Subject: Small quadcopter for crop sensor flights, 25 a year

Hello,

We equip sites with sensor systems. One customer, a plant breeder, wants to fly small sensor modules along trial beds, in open sheds and in the yard. We need a small quadcopter to carry them, about 25 a year.

The load is up to four modules, 0.2 kg in all. Each hangs on its own 4 mm clevis pin. The pins sit on a 156 mm circle: front, rear, left and right. Two modules look straight down and reach 40 mm below their mounting; the other two reach 20 mm. Readings are useless when the modules tip, so they must stay level while the aircraft speeds up and brakes along a bed at 2 m/s², and while it turns on the spot.

It should hover for 7 minutes with the load. Take-off mass, load included, must stay under 2 kg. It waits ready to fly on a trolley shelf, so it may take up 650 x 650 mm with its rotors on and 200 mm in height. The site already charges 11.1 V lithium polymer packs with XT60 plugs, and we want to keep those.

Flights are in dry weather, 5 to 35 °C, often in full sun. Pilots will be learning, so a drop from 10 cm on landing must not break it. A damaged rotor arm should be swapped on site in 15 minutes with hand tools.

We are aiming at about €2,800 each, ready to fly, with no separate tooling bill. I understand that your shop covers welding, sheet work, machining, plastics printing and assembly, and that you buy in castings, mouldings, extrusions, laminates, circuit boards and coatings.

Could you send us a proposal?

Kind regards,
Project purchasing

## Design

**Keeping the load level**

An ordinary quadcopter leans to move. For 2 m/s² it leans atan(2/9.81) = 11.5°, and the modules lean with it. A gimbal under the body could correct that, but pins 78 mm from the centre would then rise and fall by 78 × sin 11.5° = 16 mm. That travel, the gimbal's frame and 40 mm modules all have to fit within 200 mm beside the battery. I leave the body level and swivel the rotors instead.

All swivel axes should lie across the direction of travel, so the arms must too. In an X-frame they run diagonally. An H-frame suits: one tube lengthwise, a tee at each end and two arms on each tee. With ±15° of swivel the thrust gives 9.81 × tan 15° = 2.6 m/s².

One servo could turn both arms of a tee, which saves two servos. But then left and right can't swivel against each other, and turning depends on rotor drag, rated at 0.1 N m a rotor. With a servo per arm, hover thrust gives 4 × 4.5 N × sin 15° × 0.145 m = 0.68 N m. I take four servos.

**Rotors and battery**

I aim at 1.5 kg before the load, but budget 1.65 kg, with printed parts counted solid: 1,030 g of frame and battery, four heads at 114 g and four rotors at 41 g. With the load that is 1.85 kg, or 4.5 N a rotor. A 10 inch propeller on a 28 mm outrunner (900 rpm/V, 170 W peak) should give 10 N at about 8,500 rpm. The throttle's cap leaves about 9.5 N of it, so total thrust is about 2.1 times the weight.

Larger discs hover on less power. But 12 inch ones, with the same 30 mm between front and rear discs, span about 657 mm when swivelled outward, over the limit. With 10 inch propellers the rotors stand 284 mm apart lengthwise and 290 mm across. If front and rear heads swivel 15° toward each other, the tips still miss by 11 mm. The blades pass the flight board's corner by about 8 mm.

The pack is 11.1 V and 4.5 Ah, or 50 Wh. Ideal hover power is 111 W for the four discs; at 35% overall efficiency I must expect 320 W. A 2.6 Ah pack would save 150 g, but at 280 W its 28.9 Wh would be gone after 6.2 minutes.

**The swivel**

Each head sits on a hollow aluminium spindle in two 12 × 21 × 5 bearings, 37.5 mm apart in a turned neck. At 10 N the outer bearing carries 10 × (145 − 46.5)/37.5 = 26 N, which is nothing for its size. The bore decides the size: the speed controller hangs under the head, and its four cores run through the 9 mm hole and twist there.

The rotor's thrust line crosses the swivel axis, so the servo doesn't hold thrust. Taking 155 g of head and rotor at 30 mm, the inertia is 1.4 × 10⁻⁴ kg m². Reaching 180°/s in 0.05 s takes about 0.01 N m. The servo is rated at 0.09 and stalls at 0.26 N m, which leaves room for friction and the twisting cores.

The servos hang from the tee's lid. Each horn is a wedge that drops into a slot in the spindle's end, so lifting the lid uncouples both arms. A bulkhead in the lid stops the horns at ±18°.

**Spine, tees and cage**

The spine is 25 × 1 mm 6061 tube, 210 mm long. With 20 N on one tee, bending at the cage clamp is 20 × 102 = 2,040 N mm, or 5 MPa, and some 15 MPa at the rim of the clamp pin's hole. Its diameter serves the loom inside. Carbon would save about 18 g of 43 g; with mass in hand, I keep the cheaper tube. The loom leaves through two grommets in the tube's side, at mid-height, where vertical bending strains it least.

The tees hold sockets, servo bay and plugs in one shape. At 25 aircraft a year a €4,000 mould adds €160 to each in the first year, and there would be several moulds. So tees, lids, heads, controller trays and clamps are printed in ASA, which stands sun and warmth better than PLA. Tees and heads print on their undersides, so that bending runs along the layers, and their sockets are machined afterwards. A flanged sleeve pins each tee to the bonded spine and takes its bolt's pull.

Two split clamps carry an 80 mm square cage of nylon spacers. Flat parts are cut from sheet: 2 mm phenolic laminate for the base plate, because the power board sits on it, and 1.5 mm for the battery tray; 7075 aluminium for the cross plate, sensor brace, top frame and outrigger cross. The cross plate's spokes carry the module pins. If one pin takes the whole 2 N, the spoke sees about 13 MPa at its bolt hole.

The tray hangs 50 mm below the cross plate on aluminium spacers, with the 2 mm outrigger cross and 6 mm feet under it. That leaves 59.5 mm from the plate to the ground at the rear and sides, and 22 mm above the 28 mm battery at the front.

Four feet under the spacers take a level landing. Alone they would stand on a 58 mm square. The centre of gravity lies about 78 mm up, so a side force of 29/78 = 0.37 of the weight would tip the craft with its blades turning. The outrigger cross therefore runs out between the modules to four more feet, 85 mm from the middle each way. If two of these carry the whole craft, the cross sees about 142 MPa at its inner bolt holes and gives some 6 mm. Tipping then takes a side force of nearly the whole weight, and I expect nylon feet to slide on concrete at about half of that.

The motion sensor sits on four soft dampers with a 22 g brass weight. About 25 g on 4 × 0.33 N/mm swings at about 36 Hz, below the 75 Hz and more at which I expect the rotors to turn in flight.

**Wiring**

At full power the motors would draw 4 × 170/11.1 = 61 A, and the craft 62 A, more than the XT60's 60 A. The firmware, which isn't in the model yet, must therefore cap the throttle, at a limit set on the thrust stand so that the four motors draw 57 A. The power board splits this into four 20 A fuses and four XT30 plugs; a fifth fuse feeds the 5 V and 6 V converters. A flight board above reads sensors and receiver and drives controllers and servos. Each arm unplugs inside its tee. There is no main fuse, since one would stop all rotors at once; the XT60 is the only hard cut. It sits among the rotors, so the firmware must keep them still until the pilot arms them, and stop them once the body leans past 25°. Over one outer foot, a blade would meet the ground at about 34° with the heads upright, but at about 27° with them swivelled outward. In sideways flight it must hold the lean below 15°. Arming and the tip-over stop are tried with the propellers off before the first flight.

**Assembly and arm swaps**

The loom goes into the spine first, then the tees are bonded and pinned, and the cage is built outward from its clamps. Arms are built complete on the bench, pushed into their tees and held by two side screws each. They are plugged in through the open hatch, and the lids go on with the heads upright. The battery tray, outrigger cross and feet follow; battery, propellers and spinners come last.

To change an arm: unplug the battery, undo two lid screws, lift the lid, pull two plugs, undo two neck screws, draw the arm out.

**Check against the request**

- Load of 0.2 kg on four 4 mm pins, 156 mm circle: met, 13 MPa in a spoke that yields at about 500 MPa. One pin and clip are fitted; ask the buyer whether the others come with the modules.
- Module depth: met at the rear and sides, 59.5 mm for 40. The front has 22 mm for 20 only if the pack is no thicker than the 28 mm estimated; measure one, and lengthen the tray's spacers if it is thicker. The front place lies over the battery, so it can't take a module that looks down; the buyer must say whether both can hang elsewhere.
- Level at 2 m/s² and in turns: thrust allows 2.6 m/s²; to be tested in flight. Moving sideways still rolls the body.
- Seven minutes of hover: not shown yet. 80% of 50 Wh at 320 W lasts 7.5 minutes. That is only 7% over, so the thrust stand must confirm the 320 W before packs are ordered. Above 342 W the pack must grow.
- Under 2 kg: likely, at 1.85 kg as modelled, but open. The pack's 347 g is an estimate, so it must be weighed before release.
- 650 × 650 × 200 mm: met, 557 × 544 × 190 mm with the heads swivelled outward.
- 11.1 V packs with XT60: voltage and plug match; ask for the capacity and size of the site's packs. The throttle's cap must keep the craft to about 58 A, electronics included, on a 60 A plug, measured with a full pack, and costs about 5% of peak thrust.
- Dry weather, sun, 5 to 35 °C: to be tested. The boards are open, and the motors' seats need a temperature check, as only propeller wash cools them.
- Drop of 10 cm: to be tested. I estimate 22 MPa in the tee and 27 MPa in the clamp strap. The outrigger cross must still be worked out for a tilted drop onto two outer feet. The outer feet keep a sideways landing from tipping it as long as they can slide. If one catches in soil or on a kerb, the craft can still go over, and turning blades can cut someone, so sideways landings must be tested too, with everyone kept clear; if it goes over, the outer feet must stand wider. These tests, the arming, the tip-over stop and the throttle cap hold up its release.
- Arm swap in 15 minutes: to be tested.
- €2,800: not costed; parts, boards and hours must be priced before we offer. No part needs its own mould, so there is none to bill. Printed plastics, bar, tube and sheet parts and standard bearings and servos serve the price.

One more weakness: the open tees are the soft part of the frame. I estimate the first twisting mode at 32 Hz and expect others within the rotors' 75 to 142 Hz, so propellers must be balanced. If the frame still shakes, the tees need thicker walls. The first flight is tethered, with the heads held upright, after thrust-stand measurements.

design.py (build123d, millimetres) builds the pieces and their assembly, and ends with product, the parts list, where each made piece names the folder of its shop programs. Its other words: bodies: what moves as one, the first standing still; joins: how the copies of a body hold; joints: a tree, each at 0 in the pose drawn; cables: drawn only; order: each copy with the way it comes from, and how far; show: about six seconds of the product at work; yearly: how many are made in a year; spec: the ratings, loads, sizes and flows of such a product; drives: what moves each axis; tools: tool points with their payload; balances: it walks, flies, swims or balances. Part 1 of 3:

FILE: design.py
"""H-frame quadcopter: a tube spine, two printed tees, four swivelling rotor heads and an electronics cage."""
import collections
import functools
import math

from build123d import *


# ---- Layout. Heights count from the spine's axis, stations along an arm from the spine
AXIS_Z = 89  # spine above the soles of the feet
ARM_X = 142
ROTOR_Y = 145
LEAN = 3.5
SWIVEL = 15  # each way from upright
SWIVEL_STOP = 18
CORNERS = [(-1, -1), (1, -1), (-1, 1), (1, 1)]
BLADE_ANGLES = [-44, -88, -18, -35]
M2_CLEAR, M25_CLEAR, M3_CLEAR = 2.4, 2.9, 3.4
INSERT_D, INSERT_L = 4, 4
PRINT_PLAY = 0.3
GLUE_PLAY, GRIP = 0.1, 0.04  # sockets are bored after printing: so much over size for epoxy, so much under for a tight fit
LEAD_IN = 0.5

# ---- Spine: tube 25 x 1
TUBE_D, TUBE_WALL = 25, 1
GROMMET_X, GROMMET_HOLE, GROMMET_BORE, GROMMET_LIP = 15, 14, 12, 1  # in the far side, where bending strains the tube least; every plug passes
SLEEVE_D, SLEEVE_HOLE, SLEEVE_BORE, SLEEVE_FLANGE_D, SLEEVE_FLANGE = 4.45, 4.5, 2.6, 6, 1  # pins the tee level and takes its bolt's pull

# ---- Tee and its lid
TEE_W, TEE_H, BEVEL = 36, 34, 7
TEE_END, TEE_STEM, TEE_FLARE = 58.5, 58, 14
TEE_WALL = 2.2
SOCKET_SCREW = 5  # from a socket's mouth
SOCKET_CBORE_D, SOCKET_CBORE_H = 5, 2.5
SPINE_STOP = 37  # floor of the spine's socket
BAY_X, BAY_Y, BAY_END, BAY_MOUTH = 35, 33, 42, 22  # servo bay
GUSSET_Y, GUSSET_L, GUSSET_ANGLE = 12, 12, 30  # a gusset leads each wall of the open bay into the spine's socket
TONGUE_W, TONGUE_END, TONGUE_T, LID_SCREW_Y, LID_BOSS_W, LID_BOSS_LOW = 12, 45, 2, 39, 16, 8
STOP_W, STOP_T, STOP_LOW = 28, 6, 6.5  # the lid's bulkhead over each horn
SEAM_W, SEAM_DEPTH = 0.6, 0.3
BAY_FLOOR = TEE_WALL - TEE_H / 2
SLEEVE_L = TEE_W - 2 * SOCKET_CBORE_H
SPINE_HALF = ARM_X - SPINE_STOP
SPINE_BOLT_X = ARM_X - TEE_STEM + SOCKET_SCREW

# ---- Where an arm and its servo unplug in the bay: mated size, and middle in the tee
XT30, XT30_PITCH, ARM_SUPPLY = (20, 10.2, 5.2), 5, (18.5, 6.5, -9)
PICOBLADE, PICOBLADE_PITCH, ARM_THROTTLE = (5, 11, 4), 1.25, (-6.5, 10.5, BAY_FLOOR + 2)
JR, JR_PITCH, SERVO_PLUG = (22, 4, 10.5), 2.54, (36, 2.6, 4.4)

# ---- Micro servo, 23 x 12 case with screws 28 apart
SERVO_L, SERVO_W, SERVO_SHAFT = 23, 12, 6
SERVO_FOOT, SERVO_EAR, SERVO_EAR_T, SERVO_TOP, SERVO_BOSS = 0.5, 15, 2, 22, 25
SERVO_PITCH, SERVO_EAR_L, SERVO_PILOT = 28, 32.5, 1.7
SERVO_GEAR_D, SERVO_GEAR_Y = 9, 21
FOLD_X, FOLD_Y, FOLD_PITCH = -5, 21, 6.5  # the spare length of its lead is tucked in over the case in two folds
SERVO_MID = SERVO_L / 2 - SERVO_SHAFT
SERVO_SCREWS = [SERVO_MID - SERVO_PITCH / 2, SERVO_MID + SERVO_PITCH / 2]
HORN_Y, HORN_T, HORN_W, HORN_TOP, HORN_LOW, HORN_TAPER = 26, 2.5, 7, 11, -6.5, 5  # a wedge that drops into the spindle, one way round only

# ---- Swivel cartridge: neck, two 6801 bearings, hollow spindle
NECK_START, NECK_L = 44, 42.5
BEARING_BORE, BEARING_D, BEARING_W, BEARING_SPLIT = 12, 21, 5, 14.9  # ISO 15 size 6801
NECK_SEAT, NECK_RELIEF, NECK_BORE, NECK_LAND = 20.99, 19.5, 16, 8  # the seat is 21 M7
NECK_HOLLOW, NECK_LIP = 22.5, 3
NECK_SCREW_Z = TEE_END - SOCKET_SCREW - NECK_START
SPINDLE_START, SPINDLE_L, SPINDLE_BORE = 25.5, 91.5, 9
SPINDLE_D, SHOULDER_D = 11.98, 14.5  # slides in the inner rings
HUB_D, HUB_L, HUB_FLAT = 19, 8, 8.5  # the flat clocks the head
GROOVE_D, GROOVE_W, CIRCLIP_T = 11.5, 1.1, 1  # DIN 471 for a 12 mm shaft
SLOT_W, SLOT_DEPTH, SLOT_LEAD, SLOT_LEAD_ANGLE = HORN_W + 0.05, 4, 0.8, 30  # takes the servo horn
WINDOW_Z, WINDOW_L, EDGING_T, EDGING_LAP = 11, 10, 0.6, 1  # cable exit: the lower half of the tube is cut away, and its rim is lined

# ---- Head and controller tray
HEAD_W, HEAD_REAR, HEAD_STEP = 34, 87, 119
HOLLOW_REAR, HOLLOW_FRONT, HEAD_WALL = 97, 113, 2.2
VENT_X, VENT_Z, VENT_W, VENT_H = 11, -4.5, 6, 9  # the hollow is cleared of its supports through these
LIMITER_D, LIMITER_FLANGE_D, LIMITER_FLANGE = 5, 7.5, 0.5  # the motor's screws clamp metal, not the plastic seat
SEAT_LOW, SEAT_TOP, RECESS_R = 1, 6, 18.5
POST_D, POST_Y = 8, 157
SHELF_TOP, SHELF_LOW, CHEEK_T = -11, -14, 2
KEY_W, KEY_T, KEY_L = 14, 1.6, 3  # the tray's tongue
TIE_YS, TIE_W, TIE_T = (129, 150), 2.5, 1
BAND_Y, BAND_W = 95, 15
HEAD_SCREW_Y = HEAD_REAR + HUB_L / 2
SEAT_1 = NECK_START - SPINDLE_START  # along the spindle
SEAT_2 = SEAT_1 + NECK_L - BEARING_W
HUB_Z = HEAD_REAR - SPINDLE_START
ESC_W, ESC_H, ESC_R, ESC_REAR, ESC_FRONT, ESC_SKIN = 24, 10, 4.5, 122, 150, 0.5
ESC_Z = SHELF_LOW - ESC_H / 2
ESC_LEADS = [(6.3, -5), (-9.5, -5), (-6.2, -7.4)]  # x and z of plus, minus and throttle

# ---- Rotor: 28 mm outrunner with the standard 16 x 19 M3 foot, cooled by its propeller's wash
MOTOR_D, MOTOR_H, MOTOR_FOOT, BELL_LOW, BELL_TOP, MOTOR_SHAFT = 28, 33, 5.5, 6, 28.5, 4
STATOR_D, STATOR_LOW, STATOR_H, MOTOR_TUBE_TOP = 22, 9, 14, 25
MOTOR_HOLES = [(r * math.cos(math.radians(a)), r * math.sin(math.radians(a))) for r, a in ((8, 45), (9.5, 135), (8, 225), (9.5, 315))]
ADAPTER_D, ADAPTER_H, ADAPTER_PCD = 17, 6.5, 11
ADAPTER_CBORE_D, ADAPTER_CBORE_H, PILOT_D, PILOT_H = 4.2, 3.5, 4.03, 3
ADAPTER_HOLES = [(ADAPTER_PCD / 2 * math.cos(math.radians(a)), ADAPTER_PCD / 2 * math.sin(math.radians(a))) for a in (0, 120, 240)]
STUD_D, STUD_PITCH, STUD_L, STUD_THREAD = 5, 0.8, 17, 11  # 5 mm propeller seat, for hubs 7 to 11 thick
PROP_HUB_D, PROP_HUB_H = 13, 10.5
PROP_R = 127
BLADE = [(8, 4.5, 34), (10, 3.4, 34), (14, 2.8, 31), (19, 2.4, 26), (23, 2.1, 21), (25, 1.9, 18), (25, 1.7, 15), (24, 1.5, 13), (22, 1.4, 11), (19, 1.2, 10),
         (14, 1, 9), (5, 0.7, 8)]  # chord, thickness and pitch angle at even steps from the hub to the tip
SPINNER_D, SPINNER_H, SPINNER_TIP = 11.5, 15, 3
SPINNER_THREAD, SPINNER_DRILL, TOMMY_D, TOMMY_Z = 10, 11.3, 2, 11.3
SPINNER_R = ((SPINNER_H - SPINNER_TIP) ** 2 + SPINNER_D ** 2 / 4 - SPINNER_TIP ** 2) / (SPINNER_D - 2 * SPINNER_TIP)

# ---- Cage
COLUMN, SPACER_AF, SPACER_STUD, SPACER_DEPTH = 40, 5.5, 6, 7
PLATE_T, THIN_T, BOARD_T = 2, 1.5, 1.6
LONG, MEDIUM, SHORT, FOOT = 40, 20, 10, 6  # spacer lengths
TRAY_DROP, HANGER_STUD = 50, 8  # the battery tray's spacers; their studs reach through tray and outrigger cross into the feet
BASE_TOP = -25.5
EAR_Z = BASE_TOP + LONG
FLIGHT_Z = EAR_Z + THIN_T + SHORT
BRACE_Z = FLIGHT_Z + BOARD_T + MEDIUM
TOP_Z = BRACE_Z + THIN_T + MEDIUM
CROSS_Z = BASE_TOP - 2 * PLATE_T
TRAY_TOP = CROSS_Z - TRAY_DROP
INSIDE_R = 2  # the router's inside corners
CLAMP_W, CLAMP_BOLT_Y, CLAMP_END, CLAMP_WALL, CLAMP_LUG = 10, 20, 24, 2.5, -2.5
CLAMP_SPLIT, CLAMP_GAP = 3, 0.1  # the bolts draw the gap shut, and the halves then bear on faces that are milled with their saddles
CLAMP_CBORE_D, CLAMP_CBORE_H, EAR_POCKET, EAR_TIP = 7.4, 4, 6.8, 44
CLAMP_CROWN, DOWEL_D, DOWEL_L, DOWEL_TOP, DOWEL_HOLE = 19, 3, 6, 17, 3.03  # a dowel's plain end clocks each clamp on the spine
DOWEL_SEAT = 2.95  # its knurled half is pressed to the floor of this hole
BASE_W, BASE_R, BASE_HOLE, LUG_ROOT, LUG_TIP, LUG_END, LUG_BOLT = 100, 8, 26, 20, 7, 62, 50
RING_OUT, RING_IN, SPOKE_W, SPOKE_END, PIN_R, PIN_D = 45, 37, 10, 83, 78, 4
PIN_L, PIN_HOLE_Z = 13, 10
HANGER = 29
OUTRIGGER, OUTRIGGER_W = 85, 11  # the outer feet stand further out than the centre of gravity is high; the cross passes clear of the rubber bands
TRAY_L, TRAY_W = 100, 48
BRACE_W, BRACE_PAD, DAMPER_XY = 7, 28, 10
DAMPER_D, DAMPER_H, DAMPER_WALL, DAMPER_NECK, DAMPER_SEAT = 10, 7, 0.5, 3.2, 5.6  # hollow, 0.33 N/mm along and 0.12 across
WEIGHT_L, WEIGHT_W, WEIGHT_T = 34, 8.4, 5  # 22 g: the sensor swings at 36 Hz upright and 22 across, and the rotors turn at 75 Hz and more
WEIGHT_PAD_D, WEIGHT_PAD_T = 16, 0.5
FRAME_HALF, FRAME_BAR, FRAME_RIB_X = 43.5, 8, -16.5
BATTERY_L, BATTERY_W, BATTERY_H, BATTERY_X = 135, 45, 28, 12
STRAP_XS, STRAP_W = (35.5, 39.5), 3

# ---- Boards
FLIGHT_W, FLIGHT_R = 89, 4.5
LEAD_HOLE_Y = 29  # the signal leads come up through the flight board here, with their plugs on
POWER_L, POWER_W, POWER_GAP, POWER_R = 64, 62, 3, 3
POWER_HOLES = [(sx * 27.5, sy * 19) for sx, sy in CORNERS]
POWER_Z = BASE_TOP + POWER_GAP
SENSOR_W, SENSOR_R = 28, 2
SENSOR_Z = BRACE_Z + THIN_T + DAMPER_H
BOARD_HOLE = 3.2
RADIO_X, RADIO_Y, RADIO_W, RADIO_L, RADIO_GAP = -26.5, 16, 27, 55, 6
RADIO_SCREWS = [(-31, FRAME_HALF - FRAME_BAR / 2), (FRAME_RIB_X, -5)]
RADIO_Z = TOP_Z + THIN_T + RADIO_GAP
RECEIVER_W, RECEIVER_T, RECEIVER_H, RECEIVER_Z, RECEIVER_TIE = 20, 7, 25, 71, 10
RECEIVER_PLUG, RECEIVER_PLUG_H, LEAD_TIE_Z, LEAD_OFFSET = (-3, -(SPACER_AF + RECEIVER_T) / 2), 2.5, 57.5, 3.8
AERIAL_ZS, AERIAL_X = (19, 21), RECEIVER_W / 2 + 3
RIBBON_Y, RIBBON_W, RIBBON_T, RIBBON_SLOT, RIBBON_GRIP = 15, 13, 0.3, 0.26, 3
Series = collections.namedtuple("Series", "pitch ends width height hole")  # a JST header with its plug in it; no two pin-outs share a plug
XH, VH, ZH, XA = Series(2.5, 4.9, 5.75, 9.8, 1), Series(3.96, 3.9, 8.5, 16, 1.7), Series(1.5, 3, 3.5, 5.6, 0.7), Series(2.5, 5, 12.6, 7.6, 1)
PIN_TAIL = 3.4
XA_LATCH, XA_MOUTH, XA_PLUG = 6.5, 9.2, 11.2  # from the pins
ESC_SOCKETS = [(-31, -38), (13, -38), (-24, -38), (20, -38)]  # in the order of CORNERS
SERVO_SOCKETS = [(-39, -15), (39, -5), (-39, -3), (39, 7)]
RECEIVER_SOCKET, SENSOR_SOCKET = (-39, -27), (-5, -36)
LOGIC_SOCKET, RADIO_SOCKET = (4, -38), (-14.5, -38)
SERVO_FEED_SOCKET, RIBBON_SOCKET = (39, -24), (-40.5, RIBBON_Y)  # on the underside, both open toward -x
USB_SOCKET, USB_TVS_BACK = (30.2, -38.6), 6.6  # USB Mini-B, with its TVS array so far behind it
SENSOR_PLUG = (0, -11)
BATTERY_SOCKET, XT60_H, XT60_PITCH, XT60_SOCKET_L, XT60_PLUG_L = (0, 17), 8.4, 7.2, 17, 8
ARM_SOCKETS, ARM_SOCKET_H = [(sx * (GROMMET_X + sy * 3.5), 24.5) for sx, sy in CORNERS], 15  # an upright XT30 for each arm, beside the spine
LOGIC_PADS, SERVO_PADS = [(-10.5, -20.5), (-7, -20.5)], [(3.5, -20.5), (0, -20.5), (-3.5, -20.5)]
LOGIC_D, LOGIC_RUN, LOGIC_SLEEVE = 1.5, [(-12, -47.5, 23), (-8.75, -20.5, 9), (-8.75, -20.5, -15)], (-12, 5)  # the 5 V pair, down the near side

UP = (Align.CENTER, Align.CENTER, Align.MIN)
DOWN = (Align.CENTER, Align.CENTER, Align.MAX)
CUT = Mode.SUBTRACT


def square(half):
    return [(sx * half, sy * half) for sx, sy in CORNERS]


def across(y):
    """The plane square to an arm at station y: sketch x is x, sketch y is up, and it extrudes inward."""
    return Plane.XZ.offset(-y)


def half_section(*points):
    """The face to revolve about z, from (radius, z) points."""
    with BuildSketch(Plane.XZ) as section:
        Polygon(*points, align=None)
    return section.sketch


def octagon(width, y):
    with BuildSketch(across(y)) as section:
        Rectangle(width, width)
        chamfer(section.vertices(), (HEAD_W - width) * -0.3 + BEVEL)
    return section.sketch


def socket_bore(diameter, depth):
    """A bore from z = 0 downward with a lead-in."""
    r = diameter / 2
    with BuildPart() as bore:
        revolve(half_section((0, 0), (0, -depth), (r, -depth), (r, -LEAD_IN), (r + LEAD_IN, 0)), Axis.Z)
    return bore.part


def wedge(width, low, top):
    """The horn's outline, so wide at the axis."""
    slope = math.tan(math.radians(HORN_TAPER))
    with BuildSketch() as outline:
        Polygon(*[(side * (width / 2 + slope * z), z) for side, z in ((-1, low), (1, low), (1, top), (-1, top))], align=None)
    return outline.sketch


# ---------------------------------------------------------------- Airframe
def make_spine():
    with BuildPart() as spine:
        with BuildSketch(Plane.YZ):
            Circle(TUBE_D / 2)
            Circle(TUBE_D / 2 - TUBE_WALL, mode=CUT)
        extrude(amount=SPINE_HALF, both=True)
        with GridLocations(2 * GROMMET_X, 0, 2, 1):
            Cylinder(GROMMET_HOLE / 2, TUBE_D, rotation=(-90, 0, 0), align=UP, mode=CUT)
        with GridLocations(2 * SPINE_BOLT_X, 0, 2, 1):
            Cylinder(SLEEVE_HOLE / 2, 2 * TUBE_D, rotation=(90, 0, 0), mode=CUT)
        with GridLocations(2 * COLUMN, 0, 2, 1):
            Cylinder(DOWEL_HOLE / 2, TUBE_D, align=UP, mode=CUT)
    return spine.part


def make_crush_sleeve():
    """Goes through tee and spine; z = 0 is the underside of its flange"""
    r, bore, flange, c = SLEEVE_D / 2, SLEEVE_BORE / 2, SLEEVE_FLANGE_D / 2, 0.3
    with BuildPart() as sleeve:
        revolve(half_section((bore, -SLEEVE_L), (r - c, -SLEEVE_L), (r, c - SLEEVE_L), (r, 0), (flange, 0), (flange, SLEEVE_FLANGE), (bore, SLEEVE_FLANGE)), Axis.Z)
    return sleeve.part


def tee_plan(inset):
    """The stem points along +x."""
    half = TEE_W / 2 - inset
    with BuildSketch() as plan:
        Rectangle(2 * half, 2 * TEE_END)
        Rectangle(TEE_STEM, 2 * half, align=(Align.MIN, Align.CENTER))
        fillet([v for v in plan.vertices() if abs(v.X - half) < 0.01 and abs(v.Y) < TEE_W], TEE_FLARE + inset)
    return plan.sketch


@functools.cache
def tee_skin(inset=0):
    """The tee's outer body, or the same drawn in by a wall."""
    high = TEE_H / 2 - inset
    with BuildPart() as skin:
        extrude(tee_plan(inset), amount=high, both=True)
        rims = [e for e in skin.edges() if abs(abs(e.center().Z) - high) < 0.01]
        chamfer([e for e in rims if abs(e.center().Y) < TEE_END - 1 and e.center().X < TEE_STEM - 1], BEVEL - 0.6 * inset)
    return skin.part


@functools.cache
def servo_bay():
    gusset_end = GUSSET_Y + GUSSET_L * math.tan(math.radians(GUSSET_ANGLE))
    with BuildPart() as bay:
        add(tee_skin(TEE_WALL))
        Box(2 * BAY_X, 2 * BAY_END, TEE_H, mode=Mode.INTERSECT)
        with Locations(*[(0, s * BAY_END, LID_BOSS_LOW) for s in (-1, 1)]):
            Box(LID_BOSS_W, 2 * (BAY_END - BAY_Y), TEE_H, align=UP, mode=CUT)
        with BuildSketch(Plane.XY.offset(TEE_H / 2 - BEVEL)):  # the gussets reach from the lid's seam down to the floor
            Polygon((BAY_X, GUSSET_Y), (BAY_X, gusset_end), (BAY_X - GUSSET_L, gusset_end), align=None)
            mirror(about=Plane.XZ)
        extrude(amount=-TEE_H, mode=CUT)
    return bay.part


def hatch(play):
    """The room that the lid takes out of the tee: its seam lies in the crease of the upper bevel."""
    with BuildPart() as room:
        with Locations((0, 0, TEE_H / 2 - BEVEL)):
            Box(2 * (BAY_X - play), 2 * (BAY_Y - play), BEVEL + 1, align=UP)
        with BuildSketch(Plane.XY.offset(TEE_H / 2 - TONGUE_T)):
            RectangleRounded(TONGUE_W - 2 * play, 2 * (TONGUE_END - play), 3)
        extrude(amount=TONGUE_T + 1)
    return room.part


def make_tee():
    arm_mouths = [Location((0, s * TEE_END, 0), (-90 * s, 0, 0)) for s in (-1, 1)]
    bolt_x = TEE_STEM - SOCKET_SCREW
    with BuildPart() as tee:
        add(tee_skin())
        add(servo_bay(), mode=CUT)
        add(hatch(0), mode=CUT)
        with Locations(*arm_mouths):
            add(socket_bore(TUBE_D - GRIP, TEE_END - NECK_START), mode=CUT)
            Cylinder(BAY_MOUTH / 2, TEE_END - BAY_END, align=DOWN, mode=CUT)
        with Locations(Location((TEE_STEM, 0, 0), (0, 90, 0))):
            add(socket_bore(TUBE_D + GLUE_PLAY, TEE_STEM - SPINE_STOP), mode=CUT)
            Cylinder(TUBE_D / 2 - TUBE_WALL, TEE_STEM - BAY_X, align=DOWN, mode=CUT)
        with Locations(*[Location((s * TEE_W / 2, t * (TEE_END - SOCKET_SCREW), 0), (0, 90 * s, 0)) for s, t in CORNERS]):
            CounterBoreHole(M25_CLEAR / 2, SOCKET_CBORE_D / 2, SOCKET_CBORE_H, TEE_W / 2)
        with Locations(Location((bolt_x, TEE_W / 2, 0), (-90, 0, 0))):
            CounterBoreHole(SLEEVE_HOLE / 2, SLEEVE_FLANGE_D / 2 + 0.2, SOCKET_CBORE_H, TEE_W)
        with BuildSketch(across(SOCKET_CBORE_H - TEE_W / 2)):  # trap for the spine bolt's nut
            with Locations((bolt_x, 0)):
                RegularPolygon(2.5 + PRINT_PLAY / 2, 6, major_radius=False)
        extrude(amount=SOCKET_CBORE_H, mode=CUT)
        with Locations(*[(0, s * LID_SCREW_Y, TEE_H / 2 - TONGUE_T) for s in (-1, 1)]):
            Cylinder(INSERT_D / 2, INSERT_L + 2, align=DOWN, mode=CUT)
        with Locations(*[(ARM_SUPPLY[0], s * ARM_SUPPLY[1], BAY_FLOOR) for s in (-1, 1)]):  # a pad for each arm's supply socket
            Box(XT30[0] - 4, XT30[1] - 3, ARM_SUPPLY[2] - XT30[2] / 2 - BAY_FLOOR, align=UP)
        with BuildSketch(Plane.XY.offset(-TEE_H / 2)):  # centre seam of the underside
            Rectangle(SEAM_W, 2 * TEE_END)
            Rectangle(TEE_STEM, SEAM_W, align=(Align.MIN, Align.CENTER))
        extrude(amount=SEAM_DEPTH, mode=CUT)
        with Locations(*[(0, s * (TEE_END + NECK_START) / 2, 0) for s in (-1, 1)]):  # under each neck it is a slit, and the side screws draw both jaws tight
            Box(SEAM_W, TEE_END - NECK_START, TEE_H, align=DOWN, mode=CUT)
    return tee.part


def make_tee_lid():
    """Closes the servo bay and carries both servos, which lift out with it"""
    roof = TEE_H / 2 - TEE_WALL + 0.5
    post_w, post_l, post_low, shoulder = 5.3, 7, -3.5, 12
    with BuildSketch() as swept:  # the room in which a horn swings from stop to stop
        for angle in (-SWIVEL_STOP, 0, SWIVEL_STOP):
            add(wedge(HORN_W, 0, TEE_H / 2), rotation=angle)
        Circle(HORN_TOP + 1.5, mode=Mode.INTERSECT)
    with BuildPart() as lid:
        add(tee_skin())
        add(hatch(PRINT_PLAY), mode=Mode.INTERSECT)
        extrude(tee_plan(0.6), amount=TEE_H, mode=Mode.INTERSECT)  # a land in place of a feather edge
        add(servo_bay(), mode=CUT)
        offset_x = SERVO_L / 2 + PRINT_PLAY + post_w / 2
        with BuildSketch(Plane.XY.offset(post_low)):  # a post under each servo ear
            with Locations((SERVO_MID, 0)):
                with GridLocations(2 * offset_x, 2 * SERVO_EAR - post_l, 2, 2):
                    Rectangle(post_w, post_l)
        extrude(amount=roof - post_low)
        with Locations(*[(x, 0, 0) for x in SERVO_SCREWS]):
            Cylinder(SERVO_PILOT / 2, 2 * SERVO_EAR, rotation=(90, 0, 0), mode=CUT)
        with BuildSketch(*[across(s * (HORN_Y + HORN_T / 2)) for s in (-1, 1)]):  # the horn's stops are one bulkhead with roof and bevels
            Polygon((0, STOP_LOW), (STOP_W / 2, STOP_LOW), (STOP_W / 2, shoulder), (STOP_W / 2 + shoulder - roof, roof), (0, roof), align=None)
            mirror(about=Plane.YZ)
            add(swept.sketch, mode=CUT)
        extrude(amount=STOP_T / 2, both=True)
        with Locations(*[(0, s * LID_SCREW_Y, TEE_H / 2) for s in (-1, 1)]):
            Hole(M3_CLEAR / 2, TONGUE_T)
    return lid.part


def make_neck():
    """Bearing housing of a swivel; z = 0 is the end in the tee."""
    r, seat, relief, hollow, bore, c = TUBE_D / 2, NECK_SEAT / 2, NECK_RELIEF / 2, NECK_HOLLOW / 2, NECK_BORE / 2, LEAD_IN
    land_low, land_top, far = NECK_SCREW_Z - NECK_LAND / 2, NECK_SCREW_Z + NECK_LAND / 2, NECK_L - BEARING_W
    with BuildPart() as neck:
        revolve(half_section((seat + c, 0), (r - c, 0), (r, c), (r, NECK_L - c), (r - c, NECK_L), (seat + c, NECK_L), (seat, NECK_L - c),
                             (seat, far), (relief, far), (relief, far - NECK_LIP), (hollow, far - NECK_LIP), (hollow, land_top),
                             (bore, land_top), (bore, land_low), (relief, land_low), (relief, BEARING_W), (seat, BEARING_W), (seat, c)), Axis.Z)
        with Locations((0, 0, NECK_SCREW_Z)):
            Cylinder(2.5 / 2, 2 * TUBE_D, rotation=(0, 90, 0), mode=CUT)  # M2.5 in both walls
    return neck.part


@functools.cache
def make_spindle():
    """Hollow swivel shaft; z = 0 is the end at the servo, and +y is its underside"""
    r, groove, hub, bore, c = SPINDLE_D / 2, GROOVE_D / 2, HUB_D / 2, SPINDLE_BORE / 2, 0.3
    mouth = SLOT_W + 2 * SLOT_LEAD * math.tan(math.radians(SLOT_LEAD_ANGLE))
    with BuildPart() as spindle:
        revolve(half_section((bore, 0), (r - c, 0), (r, c), (r, SEAT_1 - GROOVE_W), (groove, SEAT_1 - GROOVE_W), (groove, SEAT_1),
                             (r, SEAT_1), (r, SEAT_2 + BEARING_W), (SHOULDER_D / 2, SEAT_2 + BEARING_W), (SHOULDER_D / 2, HUB_Z), (hub, HUB_Z),
                             (hub, HUB_Z + HUB_L - LEAD_IN), (hub - LEAD_IN, HUB_Z + HUB_L), (r, HUB_Z + HUB_L), (r, SPINDLE_L - LEAD_IN),
                             (r - LEAD_IN, SPINDLE_L), (bore, SPINDLE_L)), Axis.Z)
        with BuildSketch():
            add(wedge(SLOT_W, -hub, hub), rotation=180)
        extrude(amount=SLOT_DEPTH, mode=CUT)
        for width, z in ((mouth, 0), (SLOT_W, SLOT_LEAD)):
            with BuildSketch(Plane.XY.offset(z)):
                add(wedge(width, -hub, hub), rotation=180)
        loft(mode=CUT)
        with Locations((0, 0, WINDOW_Z)):
            Box(HUB_D, HUB_D, WINDOW_L, align=(Align.CENTER, Align.MIN, Align.CENTER), mode=CUT)
        with Locations((0, HUB_FLAT, HUB_Z)):
            Box(HUB_D, HUB_D, HUB_L, align=(Align.CENTER, Align.MIN, Align.MIN), mode=CUT)
        with Locations((0, 0, HUB_Z + HUB_L / 2)):
            Cylinder(2.5 / 2, 2 * HUB_D, rotation=(0, 90, 0), mode=CUT)  # M2.5 in both walls
    return spindle.part


def make_head():
    """Motor mount. It is drawn at its station on the arm, which points along +y."""
    hub, flat = (HUB_D - GRIP) / 2, HUB_FLAT - GRIP / 2
    with BuildPart() as hub_seat:
        add(socket_bore(2 * hub, HUB_L))
        with Locations((0, -flat, 0)):
            Box(HUB_D, HUB_D, 2 * HUB_L, align=(Align.CENTER, Align.MAX, Align.CENTER), mode=CUT)
            with GridLocations(2 * math.sqrt(hub ** 2 - flat ** 2), 0, 2, 1):  # corner reliefs for the cutter
                Cylinder(1, HUB_L, align=DOWN)
    with BuildPart() as head:
        extrude(octagon(HEAD_W, ROTOR_Y), amount=ROTOR_Y - HEAD_REAR)
        extrude(octagon(HEAD_W - 2 * HEAD_WALL, HOLLOW_FRONT), amount=HOLLOW_FRONT - HOLLOW_REAR, mode=CUT)
        with BuildSketch(across(HEAD_STEP)):
            with Locations((-VENT_X, VENT_Z), (VENT_X, VENT_Z)):
                RectangleRounded(VENT_W, VENT_H, 2)
        extrude(amount=HEAD_STEP - HOLLOW_FRONT, mode=CUT)
        with Locations((0, HEAD_STEP, SEAT_LOW)):
            Box(HEAD_W, ROTOR_Y, HEAD_W, align=(Align.CENTER, Align.MIN, Align.MAX), mode=CUT)
        with Locations((0, ROTOR_Y, SEAT_LOW)):
            Cylinder(HEAD_W / 2, SEAT_TOP - SEAT_LOW, align=UP)
        with Locations((0, ROTOR_Y, SEAT_TOP)):
            Cylinder(RECESS_R, HEAD_W, align=UP, mode=CUT)
            Hole(4, SEAT_TOP - SEAT_LOW)  # relief for the motor shaft's clip
            with Locations(*MOTOR_HOLES):
                Hole(LIMITER_D / 2, SEAT_TOP - SEAT_LOW)
        with Locations((0, POST_Y, SHELF_TOP)):
            Cylinder(POST_D / 2, SEAT_LOW - SHELF_TOP, align=UP)
            Cylinder(INSERT_D / 2, INSERT_L + 2.5, align=UP, mode=CUT)
        with Locations(Location((0, HEAD_REAR, 0), (90, 0, 0))):
            add(hub_seat.part, mode=CUT)
            Cylinder(HUB_FLAT - 1.5, HOLLOW_REAR - HEAD_REAR, align=DOWN, mode=CUT)
        with Locations(Location((0, HOLLOW_FRONT, 0), (90, 0, 0))):
            add(socket_bore(SPINDLE_D - GRIP, HEAD_STEP - HOLLOW_FRONT), mode=CUT)
        with Locations((0, HEAD_STEP, SEAT_LOW)):  # way for the leads out of the spindle
            Box(SPINDLE_BORE, 8, SPINDLE_BORE / 2 - SEAT_LOW, align=(Align.CENTER, Align.MIN, Align.MIN), mode=CUT)
        with Locations((0, HEAD_SCREW_Y, 0)):
            Cylinder(M25_CLEAR / 2, HEAD_W, rotation=(0, 90, 0), mode=CUT)
        with Locations((0, HEAD_STEP, SHELF_TOP - KEY_T / 2)):
            Box(KEY_W + PRINT_PLAY, 2 * (KEY_L + PRINT_PLAY), KEY_T + PRINT_PLAY, mode=CUT)
    return head.part


def make_controller_tray():
    """Cheeks and shelf under the motor seat; the speed controller is tied beneath it."""
    cheek_front, shelf_front, top = ROTOR_Y + 1, TIE_YS[1] + 4, SEAT_LOW - PRINT_PLAY
    with BuildPart() as tray:
        with BuildSketch(Plane.YZ):
            Polygon((HEAD_STEP, SHELF_LOW), (shelf_front, SHELF_LOW), (shelf_front, SHELF_TOP + 3), (cheek_front + 3, SHELF_TOP + 5),
                    (cheek_front, top), (HEAD_STEP, top), align=None)
        extrude(amount=HEAD_W / 2, both=True)
        with Locations((0, ROTOR_Y, SHELF_TOP)):
            Box(HEAD_W - 2 * CHEEK_T, ROTOR_Y, HEAD_W, align=UP, mode=CUT)
        with Locations((0, POST_Y, SHELF_LOW)):
            Cylinder(POST_D / 2 + 0.5, SHELF_TOP - SHELF_LOW, align=UP)
        with Locations((0, HEAD_STEP, SHELF_TOP)):
            Box(KEY_W, 2 * KEY_L, KEY_T, align=DOWN)
        with Locations(*[(0, y, SHELF_TOP) for y in TIE_YS]):
            Box(HEAD_W, TIE_W + 0.7, TIE_T + 0.6, align=UP, mode=CUT)
        with Locations(Location((0, POST_Y, SHELF_LOW), (180, 0, 0))):
            CounterSinkHole(M3_CLEAR / 2, 6.72 / 2, SHELF_TOP - SHELF_LOW, 90)
    return tray.part


def make_prop_adapter():
    r, stud, top = ADAPTER_D / 2, STUD_D / 2, ADAPTER_H + STUD_L
    with BuildPart() as adapter:
        revolve(half_section((0, 0), (r, 0), (r, ADAPTER_H - LEAD_IN), (r - LEAD_IN, ADAPTER_H), (stud, ADAPTER_H), (stud, top - LEAD_IN),
                             (stud - LEAD_IN, top), (0, top)), Axis.Z)
        Cylinder(PILOT_D / 2, PILOT_H, align=UP, mode=CUT)  # pilot on the motor shaft
        with Locations(*[(x, y, ADAPTER_H) for x, y in ADAPTER_HOLES]):
            CounterBoreHole(M2_CLEAR / 2, ADAPTER_CBORE_D / 2, ADAPTER_CBORE_H, ADAPTER_H)
    return adapter.part


def make_left_hand_adapter():
    """For the clockwise rotors: the stud's thread is left-handed, so that the blades' drag tightens the spinner"""
    return make_prop_adapter()


def spinner_shoulder():
    """Radius and height at which the flank runs into the tip."""
    share = SPINNER_R / (SPINNER_R - SPINNER_TIP)
    return (SPINNER_R - SPINNER_D / 2) * (share - 1), (SPINNER_H - SPINNER_TIP) * share


def make_spinner():
    core = (STUD_D - STUD_PITCH) / 2
    with BuildPart() as spinner:
        with BuildSketch(Plane.XZ):
            with BuildLine():
                Polyline((0, SPINNER_H), (0, SPINNER_DRILL + 0.6 * core), (core, SPINNER_DRILL), (core, SPINNER_THREAD),
                         (STUD_D / 2, SPINNER_THREAD), (STUD_D / 2, 0), (SPINNER_D / 2, 0))
                RadiusArc((SPINNER_D / 2, 0), spinner_shoulder(), -SPINNER_R)
                RadiusArc(spinner_shoulder(), (0, SPINNER_H), -SPINNER_TIP)
            make_face()
        revolve(axis=Axis.Z)
        with Locations((0, 0, TOMMY_Z)):
            Cylinder(TOMMY_D / 2, SPINNER_D, rotation=(0, 90, 0), mode=CUT)
    return spinner.part


def make_left_hand_spinner():
    """The same outside, tapped left-hand"""
    return make_spinner()


# ---------------------------------------------------------------- Cage
def make_clamp_bridge():
    """Upper half of a tube clamp; its ears lie between the spacers of two columns, and a cheek on each side of the lower spacer carries them"""
    top = EAR_Z + THIN_T
    with BuildPart() as bridge:
        with BuildSketch(Plane.YZ):
            Polygon((0, CLAMP_SPLIT), (CLAMP_END, CLAMP_SPLIT), (EAR_TIP, EAR_Z), (EAR_TIP, top), (0, top), align=None)
            Polygon((CLAMP_END + 2, EAR_Z - 6), (COLUMN - 7, EAR_Z - 2), (CLAMP_END + 2, EAR_Z - 2), align=None, mode=CUT)
            mirror(about=Plane.YZ)
            with Locations((0, top)):
                Trapezoid(TUBE_D, CLAMP_CROWN - top, 30, align=(Align.CENTER, Align.MIN))
            Circle(TUBE_D / 2, mode=CUT)
        extrude(amount=CLAMP_W / 2, both=True)
        with BuildSketch():
            RectangleRounded(CLAMP_W, 2 * EAR_TIP, 3)
        extrude(amount=CLAMP_CROWN, mode=Mode.INTERSECT)
        with BuildSketch(Plane.XY.offset(EAR_Z)):
            with Locations((0, -EAR_TIP), (0, EAR_TIP)):
                SlotCenterToCenter(2 * (EAR_TIP - COLUMN), EAR_POCKET, rotation=90)
        extrude(amount=-EAR_Z, mode=CUT)
        with Locations(*[(0, s * COLUMN, top) for s in (-1, 1)]):
            Hole(M3_CLEAR / 2)
        with Locations(*[(0, s * CLAMP_BOLT_Y, top) for s in (-1, 1)]):
            CounterBoreHole(M3_CLEAR / 2, CLAMP_CBORE_D / 2, CLAMP_CBORE_H)
        Cylinder(DOWEL_SEAT / 2, DOWEL_TOP, align=UP, mode=CUT)
    return bridge.part


def make_clamp_cap():
    """An even strap that stretches under the tube; its deep lugs reach up past the tube's middle and close solid on the bridge."""
    top = CLAMP_SPLIT - CLAMP_GAP
    with BuildPart() as cap:
        with BuildSketch(Plane.YZ) as outline:
            Circle(TUBE_D / 2 + CLAMP_WALL)
            Rectangle(2 * CLAMP_END, TUBE_D, align=(Align.CENTER, Align.MIN), mode=CUT)
            with Locations((0, CLAMP_LUG)):
                Rectangle(2 * CLAMP_END, top - CLAMP_LUG, align=(Align.CENTER, Align.MIN))
            fillet([v for v in outline.vertices() if abs(v.Y - CLAMP_LUG) < 0.01 and abs(v.X) < CLAMP_BOLT_Y], 2)
            Circle(TUBE_D / 2, mode=CUT)
            Rectangle(TUBE_D, TUBE_D, align=(Align.CENTER, Align.MIN), mode=CUT)
        extrude(amount=CLAMP_W / 2, both=True)
        with Locations(*[(0, s * CLAMP_BOLT_Y, top) for s in (-1, 1)]):
            Hole(M3_CLEAR / 2)
    return cap.part


def make_base_plate():
    with BuildPart() as plate:
        with BuildSketch() as plan:
            Rectangle(BASE_W, BASE_W)
            with PolarLocations(0, 4):
                Polygon((BASE_W / 2, -LUG_ROOT), (LUG_END, -LUG_TIP), (LUG_END, LUG_TIP), (BASE_W / 2, LUG_ROOT), align=None)
            fillet(plan.vertices(), BASE_R)
            Circle(BASE_HOLE / 2, mode=CUT)
            with Locations(*square(COLUMN), *square(HANGER), *POWER_HOLES):
                Circle(M3_CLEAR / 2, mode=CUT)
            with PolarLocations(LUG_BOLT, 4):
                Circle(M3_CLEAR / 2, mode=CUT)
        extrude(amount=PLATE_T)
    return plate.part


def make_cross_plate():
    """Ring and four spokes under the base plate; the spokes' end holes take a payload's pins."""
    with BuildPart() as plate:
        with BuildSketch() as plan:
            Circle(RING_OUT)
            Circle(RING_IN, mode=CUT)
            Rectangle(2 * SPOKE_END, SPOKE_W)
            Rectangle(SPOKE_W, 2 * SPOKE_END)
            fillet([v for v in plan.vertices() if min(abs(v.X), abs(v.Y)) > 1], INSIDE_R + 1)
            with Locations(*square(HANGER)):
                Circle(M3_CLEAR / 2, mode=CUT)
            with PolarLocations(LUG_BOLT, 4):
                Circle(M3_CLEAR / 2, mode=CUT)
            with PolarLocations(PIN_R, 4):
                Circle(PIN_D / 2 + 0.1, mode=CUT)
        extrude(amount=PLATE_T)
    return plate.part


def make_battery_tray():
    with BuildPart() as tray:
        with BuildSketch() as plan:
            Rectangle(TRAY_L, TRAY_W)
            Rectangle(24, TRAY_W + 10)
            with GridLocations(2 * HANGER, 0, 2, 1):
                Rectangle(9, 2 * HANGER + 9)
            with GridLocations(TRAY_L - 8, 0, 2, 1):  # horns that keep the rubber bands on
                Rectangle(8, TRAY_W + 10)
            fillet(plan.vertices(), INSIDE_R)
            with GridLocations(27, 28, 2, 2):
                RectangleRounded(23, 9, INSIDE_R + 1, mode=CUT)
            with GridLocations(54, 0, 2, 1):
                RectangleRounded(22, 12, INSIDE_R + 2, mode=CUT)
            with Locations(*square(HANGER)):
                Circle(M3_CLEAR / 2, mode=CUT)
        extrude(amount=THIN_T)
    return tray.part


def make_outrigger_cross():
    """Lies under the battery tray; its ends carry the outer feet, between the modules"""
    with BuildPart() as cross:
        with BuildSketch() as plan:
            for angle in (45, -45):
                SlotCenterToCenter(2 * math.hypot(OUTRIGGER, OUTRIGGER), OUTRIGGER_W, rotation=angle)
            fillet([v for v in plan.vertices() if abs(v.X) < OUTRIGGER_W], INSIDE_R + 2)
            with Locations(*square(HANGER), *square(OUTRIGGER)):
                Circle(M3_CLEAR / 2, mode=CUT)
        extrude(amount=PLATE_T)
    return cross.part


def make_sensor_brace():
    with BuildPart() as brace:
        with BuildSketch() as plan:
            for angle in (45, -45):
                SlotCenterToCenter(2 * math.hypot(COLUMN, COLUMN), BRACE_W, rotation=angle)
            Rectangle(BRACE_PAD, BRACE_PAD)
            fillet([v for v in plan.vertices() if abs(v.X) < BRACE_PAD], INSIDE_R + 2)
            with Locations(*square(COLUMN)):
                Circle(M3_CLEAR / 2, mode=CUT)
            with Locations(*square(DAMPER_XY)):
                Circle(DAMPER_NECK / 2, mode=CUT)
        extrude(amount=THIN_T)
    return brace.part


def make_sensor_weight():
    """A brass cross that hangs under the sensor board, between the dampers"""
    with BuildPart() as weight:
        with BuildSketch() as plan:
            Rectangle(WEIGHT_L, WEIGHT_W)
            Rectangle(WEIGHT_W, WEIGHT_L)
            fillet([v for v in plan.vertices() if max(abs(v.X), abs(v.Y)) > WEIGHT_W], 1.5)
            fillet([v for v in plan.vertices() if max(abs(v.X), abs(v.Y)) < WEIGHT_W], DAMPER_XY - WEIGHT_W / 2)
        extrude(amount=WEIGHT_T)
    return weight.part


def make_top_frame():
    inner = FRAME_HALF - FRAME_BAR
    with BuildPart() as frame:
        with BuildSketch() as plan:
            RectangleRounded(2 * FRAME_HALF, 2 * FRAME_HALF, FRAME_HALF - COLUMN)
            Rectangle(2 * inner, 2 * inner, mode=CUT)
            with Locations((FRAME_RIB_X, 0)):
                Rectangle(FRAME_BAR, 2 * inner)
            fillet([v for v in plan.vertices() if max(abs(v.X), abs(v.Y)) < inner + 0.1], INSIDE_R)
            with Locations(*square(COLUMN), *RADIO_SCREWS):
                Circle(M3_CLEAR / 2, mode=CUT)
        extrude(amount=THIN_T)
    return frame.part


def make_flight_board():
    rows = [(ESC_SOCKETS, XH, 2), (SERVO_SOCKETS, XH, 3), ([SENSOR_SOCKET], XH, 4), ([RECEIVER_SOCKET], ZH, 3), ([SERVO_FEED_SOCKET], XA, 3)]
    with BuildPart() as board:
        with BuildSketch():
            RectangleRounded(FLIGHT_W, FLIGHT_W, FLIGHT_R)
            with Locations(*square(COLUMN)):
                Circle(BOARD_HOLE / 2, mode=CUT)
            with Locations((0, LEAD_HOLE_Y)), GridLocations(2 * GROMMET_X, 0, 2, 1):
                Circle(GROMMET_HOLE / 2, mode=CUT)
            with Locations(LOGIC_SOCKET, RADIO_SOCKET), GridLocations(VH.pitch, 0, 2, 1):
                Circle(VH.hole / 2, mode=CUT)
            for sockets, series, pins in rows:
                with Locations(*sockets), GridLocations(0, series.pitch, 1, pins):
                    Circle(series.hole / 2, mode=CUT)
            with Locations(SERVO_FEED_SOCKET), Locations((-XA_LATCH, 0)):  # for the header's latch
                Circle(2.8 / 2, mode=CUT)
        extrude(amount=BOARD_T)
    return board.part


def make_power_board():
    with BuildPart() as board:
        with BuildSketch():
            RectangleRounded(POWER_L, POWER_W, POWER_R)
            with Locations(*POWER_HOLES):
                Circle(BOARD_HOLE / 2, mode=CUT)
            with Locations(BATTERY_SOCKET), GridLocations(XT60_PITCH, 0, 2, 1):
                Circle(2.7 / 2, mode=CUT)
            with Locations(*ARM_SOCKETS), GridLocations(0, XT30_PITCH, 1, 2):
                Circle(1.8 / 2, mode=CUT)
        extrude(amount=BOARD_T)
    return board.part


def make_sensor_board():
    with BuildPart() as board:
        with BuildSketch():
            RectangleRounded(SENSOR_W, SENSOR_W, SENSOR_R)
            with Locations(*square(DAMPER_XY)):
                Circle(DAMPER_NECK / 2, mode=CUT)
        extrude(amount=BOARD_T)
    return board.part


# ---------------------------------------------------------------- Bought units
def make_motor_base():
    r = MOTOR_D / 2
    with BuildPart() as base:
        revolve(half_section((4.5, 0), (r - 1.5, 0), (r - 0.7, 2), (r, 2.3), (r, 3.4), (r - 0.4, 3.7), (r, 4), (r, MOTOR_FOOT), (5.5, MOTOR_FOOT),
                             (5.5, MOTOR_TUBE_TOP), (4.5, MOTOR_TUBE_TOP), (4.5, MOTOR_TUBE_TOP - 4), (3.8, MOTOR_TUBE_TOP - 4), (3.8, 4), (4.5, 4)), Axis.Z)
        with Locations(*MOTOR_HOLES):
            Hole(3 / 2)
        with PolarLocations(9.3, 4):
            Hole(2.2)
    return base.part


def make_motor_stator():
    """Twelve wound teeth."""
    with BuildPart() as stator:
        with BuildSketch(Plane.XY.offset(STATOR_LOW)):
            Circle(STATOR_D / 2)
            with PolarLocations(9.5, 12, start_angle=15):
                Rectangle(5, 1.2, mode=CUT)
            Circle(5.5, mode=CUT)
        extrude(amount=STATOR_H)
        with PolarLocations(8.2, 12):
            with Locations((0, 0, STATOR_LOW - 2.5)):
                Box(3.6, 3, STATOR_H + 5, align=UP)
    return stator.part


def make_motor_bearing():
    with BuildPart() as bearing:
        Cylinder(4.5, 4, align=UP)
        Hole(MOTOR_SHAFT / 2 + 0.02)
    return bearing.part


def make_motor_bell():
    """Flux ring with fourteen magnets."""
    with BuildPart() as bell:
        with BuildSketch(Plane.XY.offset(BELL_LOW)):
            Circle(MOTOR_D / 2)
            Circle(MOTOR_D / 2 - 1.1, mode=CUT)
        extrude(amount=BELL_TOP - BELL_LOW)
        chamfer(bell.faces().sort_by(Axis.Z)[0].outer_wire().edges(), 0.6)
        with BuildSketch(Plane.XY.offset(STATOR_LOW)):
            with PolarLocations(STATOR_D / 2 + 1.2, 14):
                Rectangle(1.7, 4)
        extrude(amount=STATOR_H)
    return bell.part


def make_motor_cap():
    """End cap with the shaft and its clip."""
    r, shaft = MOTOR_D / 2, MOTOR_SHAFT / 2
    with BuildPart() as cap:
        revolve(half_section((0, -1.5), (shaft, -1.5), (shaft, -0.7), (3, -0.7), (3, -0.1), (shaft, -0.1), (shaft, MOTOR_TUBE_TOP + 0.1), (3, MOTOR_TUBE_TOP + 0.1),
                             (3, BELL_TOP), (r, BELL_TOP), (r, MOTOR_H - 1), (r - 1.5, MOTOR_H), (shaft, MOTOR_H), (shaft, MOTOR_H + 2), (0, MOTOR_H + 2)), Axis.Z)
        with Locations(*ADAPTER_HOLES):
            Hole(2 / 2)
        with BuildSketch(Plane.XY.offset(BELL_TOP)):
            with PolarLocations(10.5, 6, start_angle=30):
                SlotOverall(7, 3.6, rotation=90)
        extrude(amount=MOTOR_H - BELL_TOP, mode=CUT)
    return cap.part


@functools.cache
def make_propeller(hand):
    """10 x 4.5 inch; hand 1 lifts when it turns anticlockwise, seen from above."""
    root, coning = 4, 0.02
    with BuildPart() as blade:
        for k, (chord, thick, angle) in enumerate(BLADE):
            radius = root + (PROP_R - root) * k / (len(BLADE) - 1)
            with BuildSketch(Plane((radius, 0, PROP_HUB_H / 2 + coning * radius), Vector(0, 1, 0).rotate(Axis.X, hand * angle), (1, 0, 0))):
                with BuildLine():
                    Spline((-chord / 2, 0), (hand * chord / 10, 0.65 * thick), (chord / 2, 0))
                    Spline((chord / 2, 0), (hand * chord / 10, -0.35 * thick), (-chord / 2, 0))
                make_face()
        loft()
    with BuildPart() as propeller:
        Cylinder(PROP_HUB_D / 2, PROP_HUB_H, align=UP, rotation=(0, 0, 90))
        with PolarLocations(0, 2):
            add(blade.part)
        Hole(STUD_D / 2 + 0.05)
    return propeller.part


def make_servo_case():
    """The output stands on the y axis."""
    with BuildPart() as case:
        for top, foot, length in ((SERVO_TOP, SERVO_FOOT, SERVO_L), (SERVO_EAR + SERVO_EAR_T, SERVO_EAR, SERVO_EAR_L)):
            with BuildSketch(across(top)):
                with Locations((SERVO_MID, 0)):
                    RectangleRounded(length, SERVO_W, 1)
            extrude(amount=top - foot)
        with BuildSketch(across(SERVO_BOSS)):
            Circle(SERVO_W / 2 - 0.3)
            with Locations((6, 0)):
                Circle(3)
        extrude(amount=SERVO_BOSS - SERVO_TOP)
        with BuildSketch(across(SERVO_BOSS)):
            Circle(2.45)
        extrude(amount=SERVO_BOSS - SERVO_GEAR_Y, mode=CUT)
        with BuildSketch(across(SERVO_GEAR_Y + 0.1)):
            Circle(SERVO_GEAR_D / 2 + 0.1)
        extrude(amount=2.2, mode=CUT)
        with BuildSketch(across(SERVO_TOP)):
            with Locations(*[(x, 0) for x in SERVO_SCREWS]):
                Circle(1.15)
        extrude(amount=SERVO_TOP, mode=CUT)
    return case.part

def make_servo_output():
    """Output gear and spline with the horn."""
    with BuildPart() as output:
        with BuildSketch(across(HORN_Y)):
            Circle(2.4)
        extrude(amount=HORN_Y - SERVO_GEAR_Y)
        with BuildSketch(across(SERVO_GEAR_Y)):
            Circle(SERVO_GEAR_D / 2)
        extrude(amount=2)
        with BuildSketch(across(HORN_Y + HORN_T)) as horn:
            add(wedge(HORN_W, HORN_LOW, HORN_TOP))
            fillet(horn.vertices(), 1.5)
        extrude(amount=HORN_T)
    return output.part


def make_window_edging():
    """Nylon channel round the rim of the spindle's window, drawn in the spindle's place"""
    with BuildPart() as edging:
        with Locations((0, 0, WINDOW_Z)):
            Cylinder(SPINDLE_D / 2 + EDGING_T, WINDOW_L + 2 * EDGING_LAP)
            Cylinder(SPINDLE_BORE / 2 - EDGING_T, 2 * WINDOW_L, mode=CUT)
        with Locations((0, -EDGING_LAP, WINDOW_Z)):
            Box(HUB_D, HUB_D, 2 * WINDOW_L, align=(Align.CENTER, Align.MAX, Align.CENTER), mode=CUT)
        with Locations((0, EDGING_T, WINDOW_Z)):
            Box(HUB_D, HUB_D, WINDOW_L - 2 * EDGING_T, align=(Align.CENTER, Align.MIN, Align.CENTER), mode=CUT)
        add(make_spindle(), mode=CUT)
    return edging.part


def make_limiter():
    """z = 0 is the face of its flange that meets the seat."""
    with BuildPart() as limiter:
        Cylinder(LIMITER_D / 2, SEAT_TOP - SEAT_LOW, align=UP)
        chamfer(limiter.edges().sort_by(Axis.Z)[-1], 0.2)
        Cylinder(LIMITER_FLANGE_D / 2, LIMITER_FLANGE, align=DOWN)
        Hole(M3_CLEAR / 2)
    return limiter.part


def make_speed_controller():
    """Board, transistors and heat spreader."""
    with BuildPart() as controller:
        with BuildSketch(across(ESC_FRONT)):
            with Locations((0, ESC_Z)):
                RectangleRounded(ESC_W - 2 * ESC_SKIN, ESC_H - 2 * ESC_SKIN, ESC_R - ESC_SKIN)
        extrude(amount=ESC_FRONT - ESC_REAR)
    return controller.part


def make_controller_sleeve():
    front, tail = ESC_FRONT + 9, HEAD_STEP - 10
    with BuildPart() as sleeve:
        with BuildSketch(across(front)):
            with Locations((0, ESC_Z)):
                RectangleRounded(ESC_W, ESC_H, ESC_R)
                RectangleRounded(ESC_W - 2 * ESC_SKIN, ESC_H - 2 * ESC_SKIN, ESC_R - ESC_SKIN, mode=CUT)
        extrude(amount=front - tail)
        with BuildSketch(Plane.YZ):  # the tail lies under the head
            Polygon((ESC_REAR, SHELF_LOW + 1), (tail - 1, SHELF_LOW + 1), (tail - 1, SHELF_LOW - ESC_H + 1), (HEAD_STEP + 1, -HEAD_W / 2 - 0.5), align=None)
        extrude(amount=ESC_W, both=True, mode=CUT)
    return sleeve.part


def make_controller_capacitor():
    with BuildPart() as capacitor:
        with BuildSketch(across(ESC_FRONT)):
            with Locations((0, ESC_Z)):
                Circle(4)
        extrude(amount=-13)
        fillet(capacitor.edges().sort_by(Axis.Y)[-1], 0.6)
    return capacitor.part


def loop_round(outline, thickness):
    """The section of a tie or band drawn tight round an outline."""
    with BuildSketch() as loop:
        add(outline)
        offset(amount=thickness)
        add(outline, mode=CUT)
    return loop.sketch


def make_controller_tie():
    half, r = HEAD_W / 2, ESC_R
    centre = Vector(ESC_W / 2 - r, SHELF_LOW - ESC_H + r)
    reach = Vector(half, SHELF_LOW) - centre
    turn = math.atan2(reach.Y, reach.X) - math.acos(r / reach.length)
    touch = (centre.X + r * math.cos(turn), centre.Y + r * math.sin(turn))
    with BuildSketch() as bundle:
        with BuildLine():
            Line((0, SHELF_LOW - ESC_H), (centre.X, SHELF_LOW - ESC_H))
            RadiusArc((centre.X, SHELF_LOW - ESC_H), touch, -r)
            Polyline(touch, (half, SHELF_LOW), (half, SHELF_TOP), (0, SHELF_TOP))
            mirror(about=Plane.YZ)
        make_face()
    with BuildPart() as tie:
        extrude(Plane.XZ * loop_round(bundle.sketch, TIE_T), amount=TIE_W / 2, both=True)
        with Locations(Location((half + 0.8, 0, SHELF_LOW - 4.5), (0, 36, 0))):
            Box(4.2, 4.5, 3.6)
    return tie.part


def make_marker_band():
    with BuildPart() as band:
        extrude(octagon(HEAD_W + 0.6, BAND_Y + BAND_W), amount=BAND_W)
        extrude(octagon(HEAD_W, BAND_Y + BAND_W), amount=BAND_W, mode=CUT)
    return band.part


def make_battery():
    with BuildPart() as battery:
        Box(BATTERY_L, BATTERY_W, BATTERY_H, align=UP)
        fillet(battery.edges(), 2.5)
    return battery.part


def make_battery_pad():
    with BuildPart() as pad:
        with BuildSketch(Plane.YZ.offset(-BATTERY_L / 2)):
            with Locations((0, BATTERY_H / 2)):
                RectangleRounded(BATTERY_W - 5, BATTERY_H - 3, 2.5)
        extrude(amount=-1)
    return pad.part


def make_rubber_band():
    """z = 0 is the tray's top."""
    with BuildSketch() as bundle:
        Polygon((-TRAY_W / 2, -THIN_T), (TRAY_W / 2, -THIN_T), (TRAY_W / 2, 0), (BATTERY_W / 2, BATTERY_H - 2), (BATTERY_W / 2 - 0.7, BATTERY_H - 0.7),
                (BATTERY_W / 2 - 2, BATTERY_H), (2 - BATTERY_W / 2, BATTERY_H), (0.7 - BATTERY_W / 2, BATTERY_H - 0.7), (-BATTERY_W / 2, BATTERY_H - 2), (-TRAY_W / 2, 0), align=None)
    with BuildPart() as band:
        extrude(Plane.YZ * loop_round(bundle.sketch, 1.2), amount=STRAP_W / 2, both=True)
    return band.part


def make_receiver():
    """The origin lies on the axis of its mast, and it faces -y."""
    with BuildPart() as receiver:
        with Locations((0, -(SPACER_AF + RECEIVER_T) / 2, 0)):
            Box(RECEIVER_W, RECEIVER_T, RECEIVER_H, align=UP)
        fillet(receiver.edges().filter_by(Axis.Y), 2)
        with BuildSketch(across(-SPACER_AF / 2 - 1.5)):  # seam between the halves of the case
            with Locations((0, RECEIVER_H / 2)):
                Rectangle(RECEIVER_W, RECEIVER_H)
                RectangleRounded(RECEIVER_W - 2 * SEAM_DEPTH, RECEIVER_H - 2 * SEAM_DEPTH, 2 - SEAM_DEPTH, mode=CUT)
        extrude(amount=SEAM_W / 2, mode=CUT)
        with Locations(*[(s * (RECEIVER_W / 2 + 1), -(SPACER_AF + RECEIVER_T) / 2, z) for s, z in zip((-1, 1), AERIAL_ZS)]):
            Cylinder(1.2, 4, rotation=(0, 90, 0))  # aerial boots
    return receiver.part


def make_aerial(*points):
    """A wire from its boot on the receiver; points are (x, z) in the receiver's middle plane."""
    with BuildPart() as aerial:
        with BuildLine(Plane.XZ.offset((SPACER_AF + RECEIVER_T) / 2)) as wire:
            FilletPolyline(*points, radius=2.5)
        with BuildSketch(Plane(wire.wire() @ 0, z_dir=wire.wire() % 0)):
            Circle(0.5)
        sweep(path=wire.wire())
    return aerial.part


def make_receiver_tie():
    w, back, front, side = RECEIVER_W / 2, -SPACER_AF / 2, -SPACER_AF / 2 - RECEIVER_T, SPACER_AF / math.sqrt(12)
    with BuildSketch() as bundle:
        Polygon((-w, front), (w, front), (w, back), (side, -back), (-side, -back), (-w, back), align=None)
    with BuildPart() as tie:
        extrude(loop_round(bundle.sketch, TIE_T), amount=TIE_W / 2, both=True)
        with Locations((-w - 2.5, front + 3, 0)):
            Box(4, 4.2, 4.5)
    return tie.part


def make_receiver_plug():
    with BuildPart() as plug:
        Box(6, 3, RECEIVER_PLUG_H, align=DOWN)
    return plug.part


def make_lead_tie():
    """Holds the receiver's lead to a column."""
    flat, side, out = SPACER_AF / 2, SPACER_AF / math.sqrt(12), LEAD_OFFSET + 0.5
    with BuildSketch() as bundle:
        Polygon((2 * side, 0), (side, flat), (-side, flat), (-out, 1.5), (-out, -1.5), (-side, -flat), (side, -flat), align=None)
    with BuildPart() as tie:
        extrude(loop_round(bundle.sketch, TIE_T), amount=TIE_W / 2, both=True)
        with Locations((-out - 2.5, 0, 0)):
            Box(4, 4.2, 4.5)
    return tie.part


def make_pair_sleeve(length, wall, head=False):
    """Shrink sleeve or, with a head, a small tie round the 5 V pair."""
    with BuildSketch() as pair:
        SlotOverall(2 * LOGIC_D, LOGIC_D)
    with BuildPart() as sleeve:
        extrude(loop_round(pair.sketch, wall), amount=length / 2, both=True)
        if head:
            with Locations((LOGIC_D + 2, 0, 0)):
                Box(3, 3, 3)
    return sleeve.part


def make_radio():
    with BuildPart() as radio:
        with BuildSketch():
            RectangleRounded(RADIO_W, RADIO_L, 3)
            with Locations(*[(x - RADIO_X, y - RADIO_Y) for x, y in RADIO_SCREWS]):
                Circle(BOARD_HOLE / 2, mode=CUT)
        extrude(amount=BOARD_T)
        with Locations((-3, -3, BOARD_T)):
            Box(15, 22, 2.5, align=UP)  # shielded transceiver
        with Locations((RADIO_W / 2 - 2.5, RIBBON_Y - RADIO_Y, BOARD_T)):
            Box(5, RIBBON_W + 4, 2, align=UP)  # ribbon socket
        with Locations((RADIO_W / 2, RIBBON_Y - RADIO_Y, BOARD_T + 1)):
            Box(2 * RIBBON_GRIP, RIBBON_W, RIBBON_SLOT, mode=CUT)
        with Locations((-7, 4 - RADIO_L / 2, BOARD_T)):
            Box(7, 5, 3, align=UP)  # supply socket
    return radio.part


def make_ribbon():
    start, end = (RADIO_X + RADIO_W / 2 - RIBBON_GRIP, RADIO_Z + BOARD_T + 1), (RIBBON_SOCKET[0], FLIGHT_Z - 1.2)
    with BuildPart() as ribbon:
        with BuildSketch(across(RIBBON_Y)):
            with BuildLine():
                FilletPolyline(start, (-1, start[1]), (-1, 70), (-13, 62), (-31, 58), (-55, 38), (-55, end[1]), end, radius=4)
            trace(line_width=RIBBON_T)
        extrude(amount=RIBBON_W / 2, both=True)
    return ribbon.part


def make_ribbon_socket():
    with BuildPart() as socket:
        Box(2 * RIBBON_GRIP, RIBBON_W + 7, 2.4, align=DOWN)
        with Locations((-RIBBON_GRIP, 0, -1.2)):
            Box(2 * RIBBON_GRIP, RIBBON_W, RIBBON_SLOT, mode=CUT)
    return socket.part
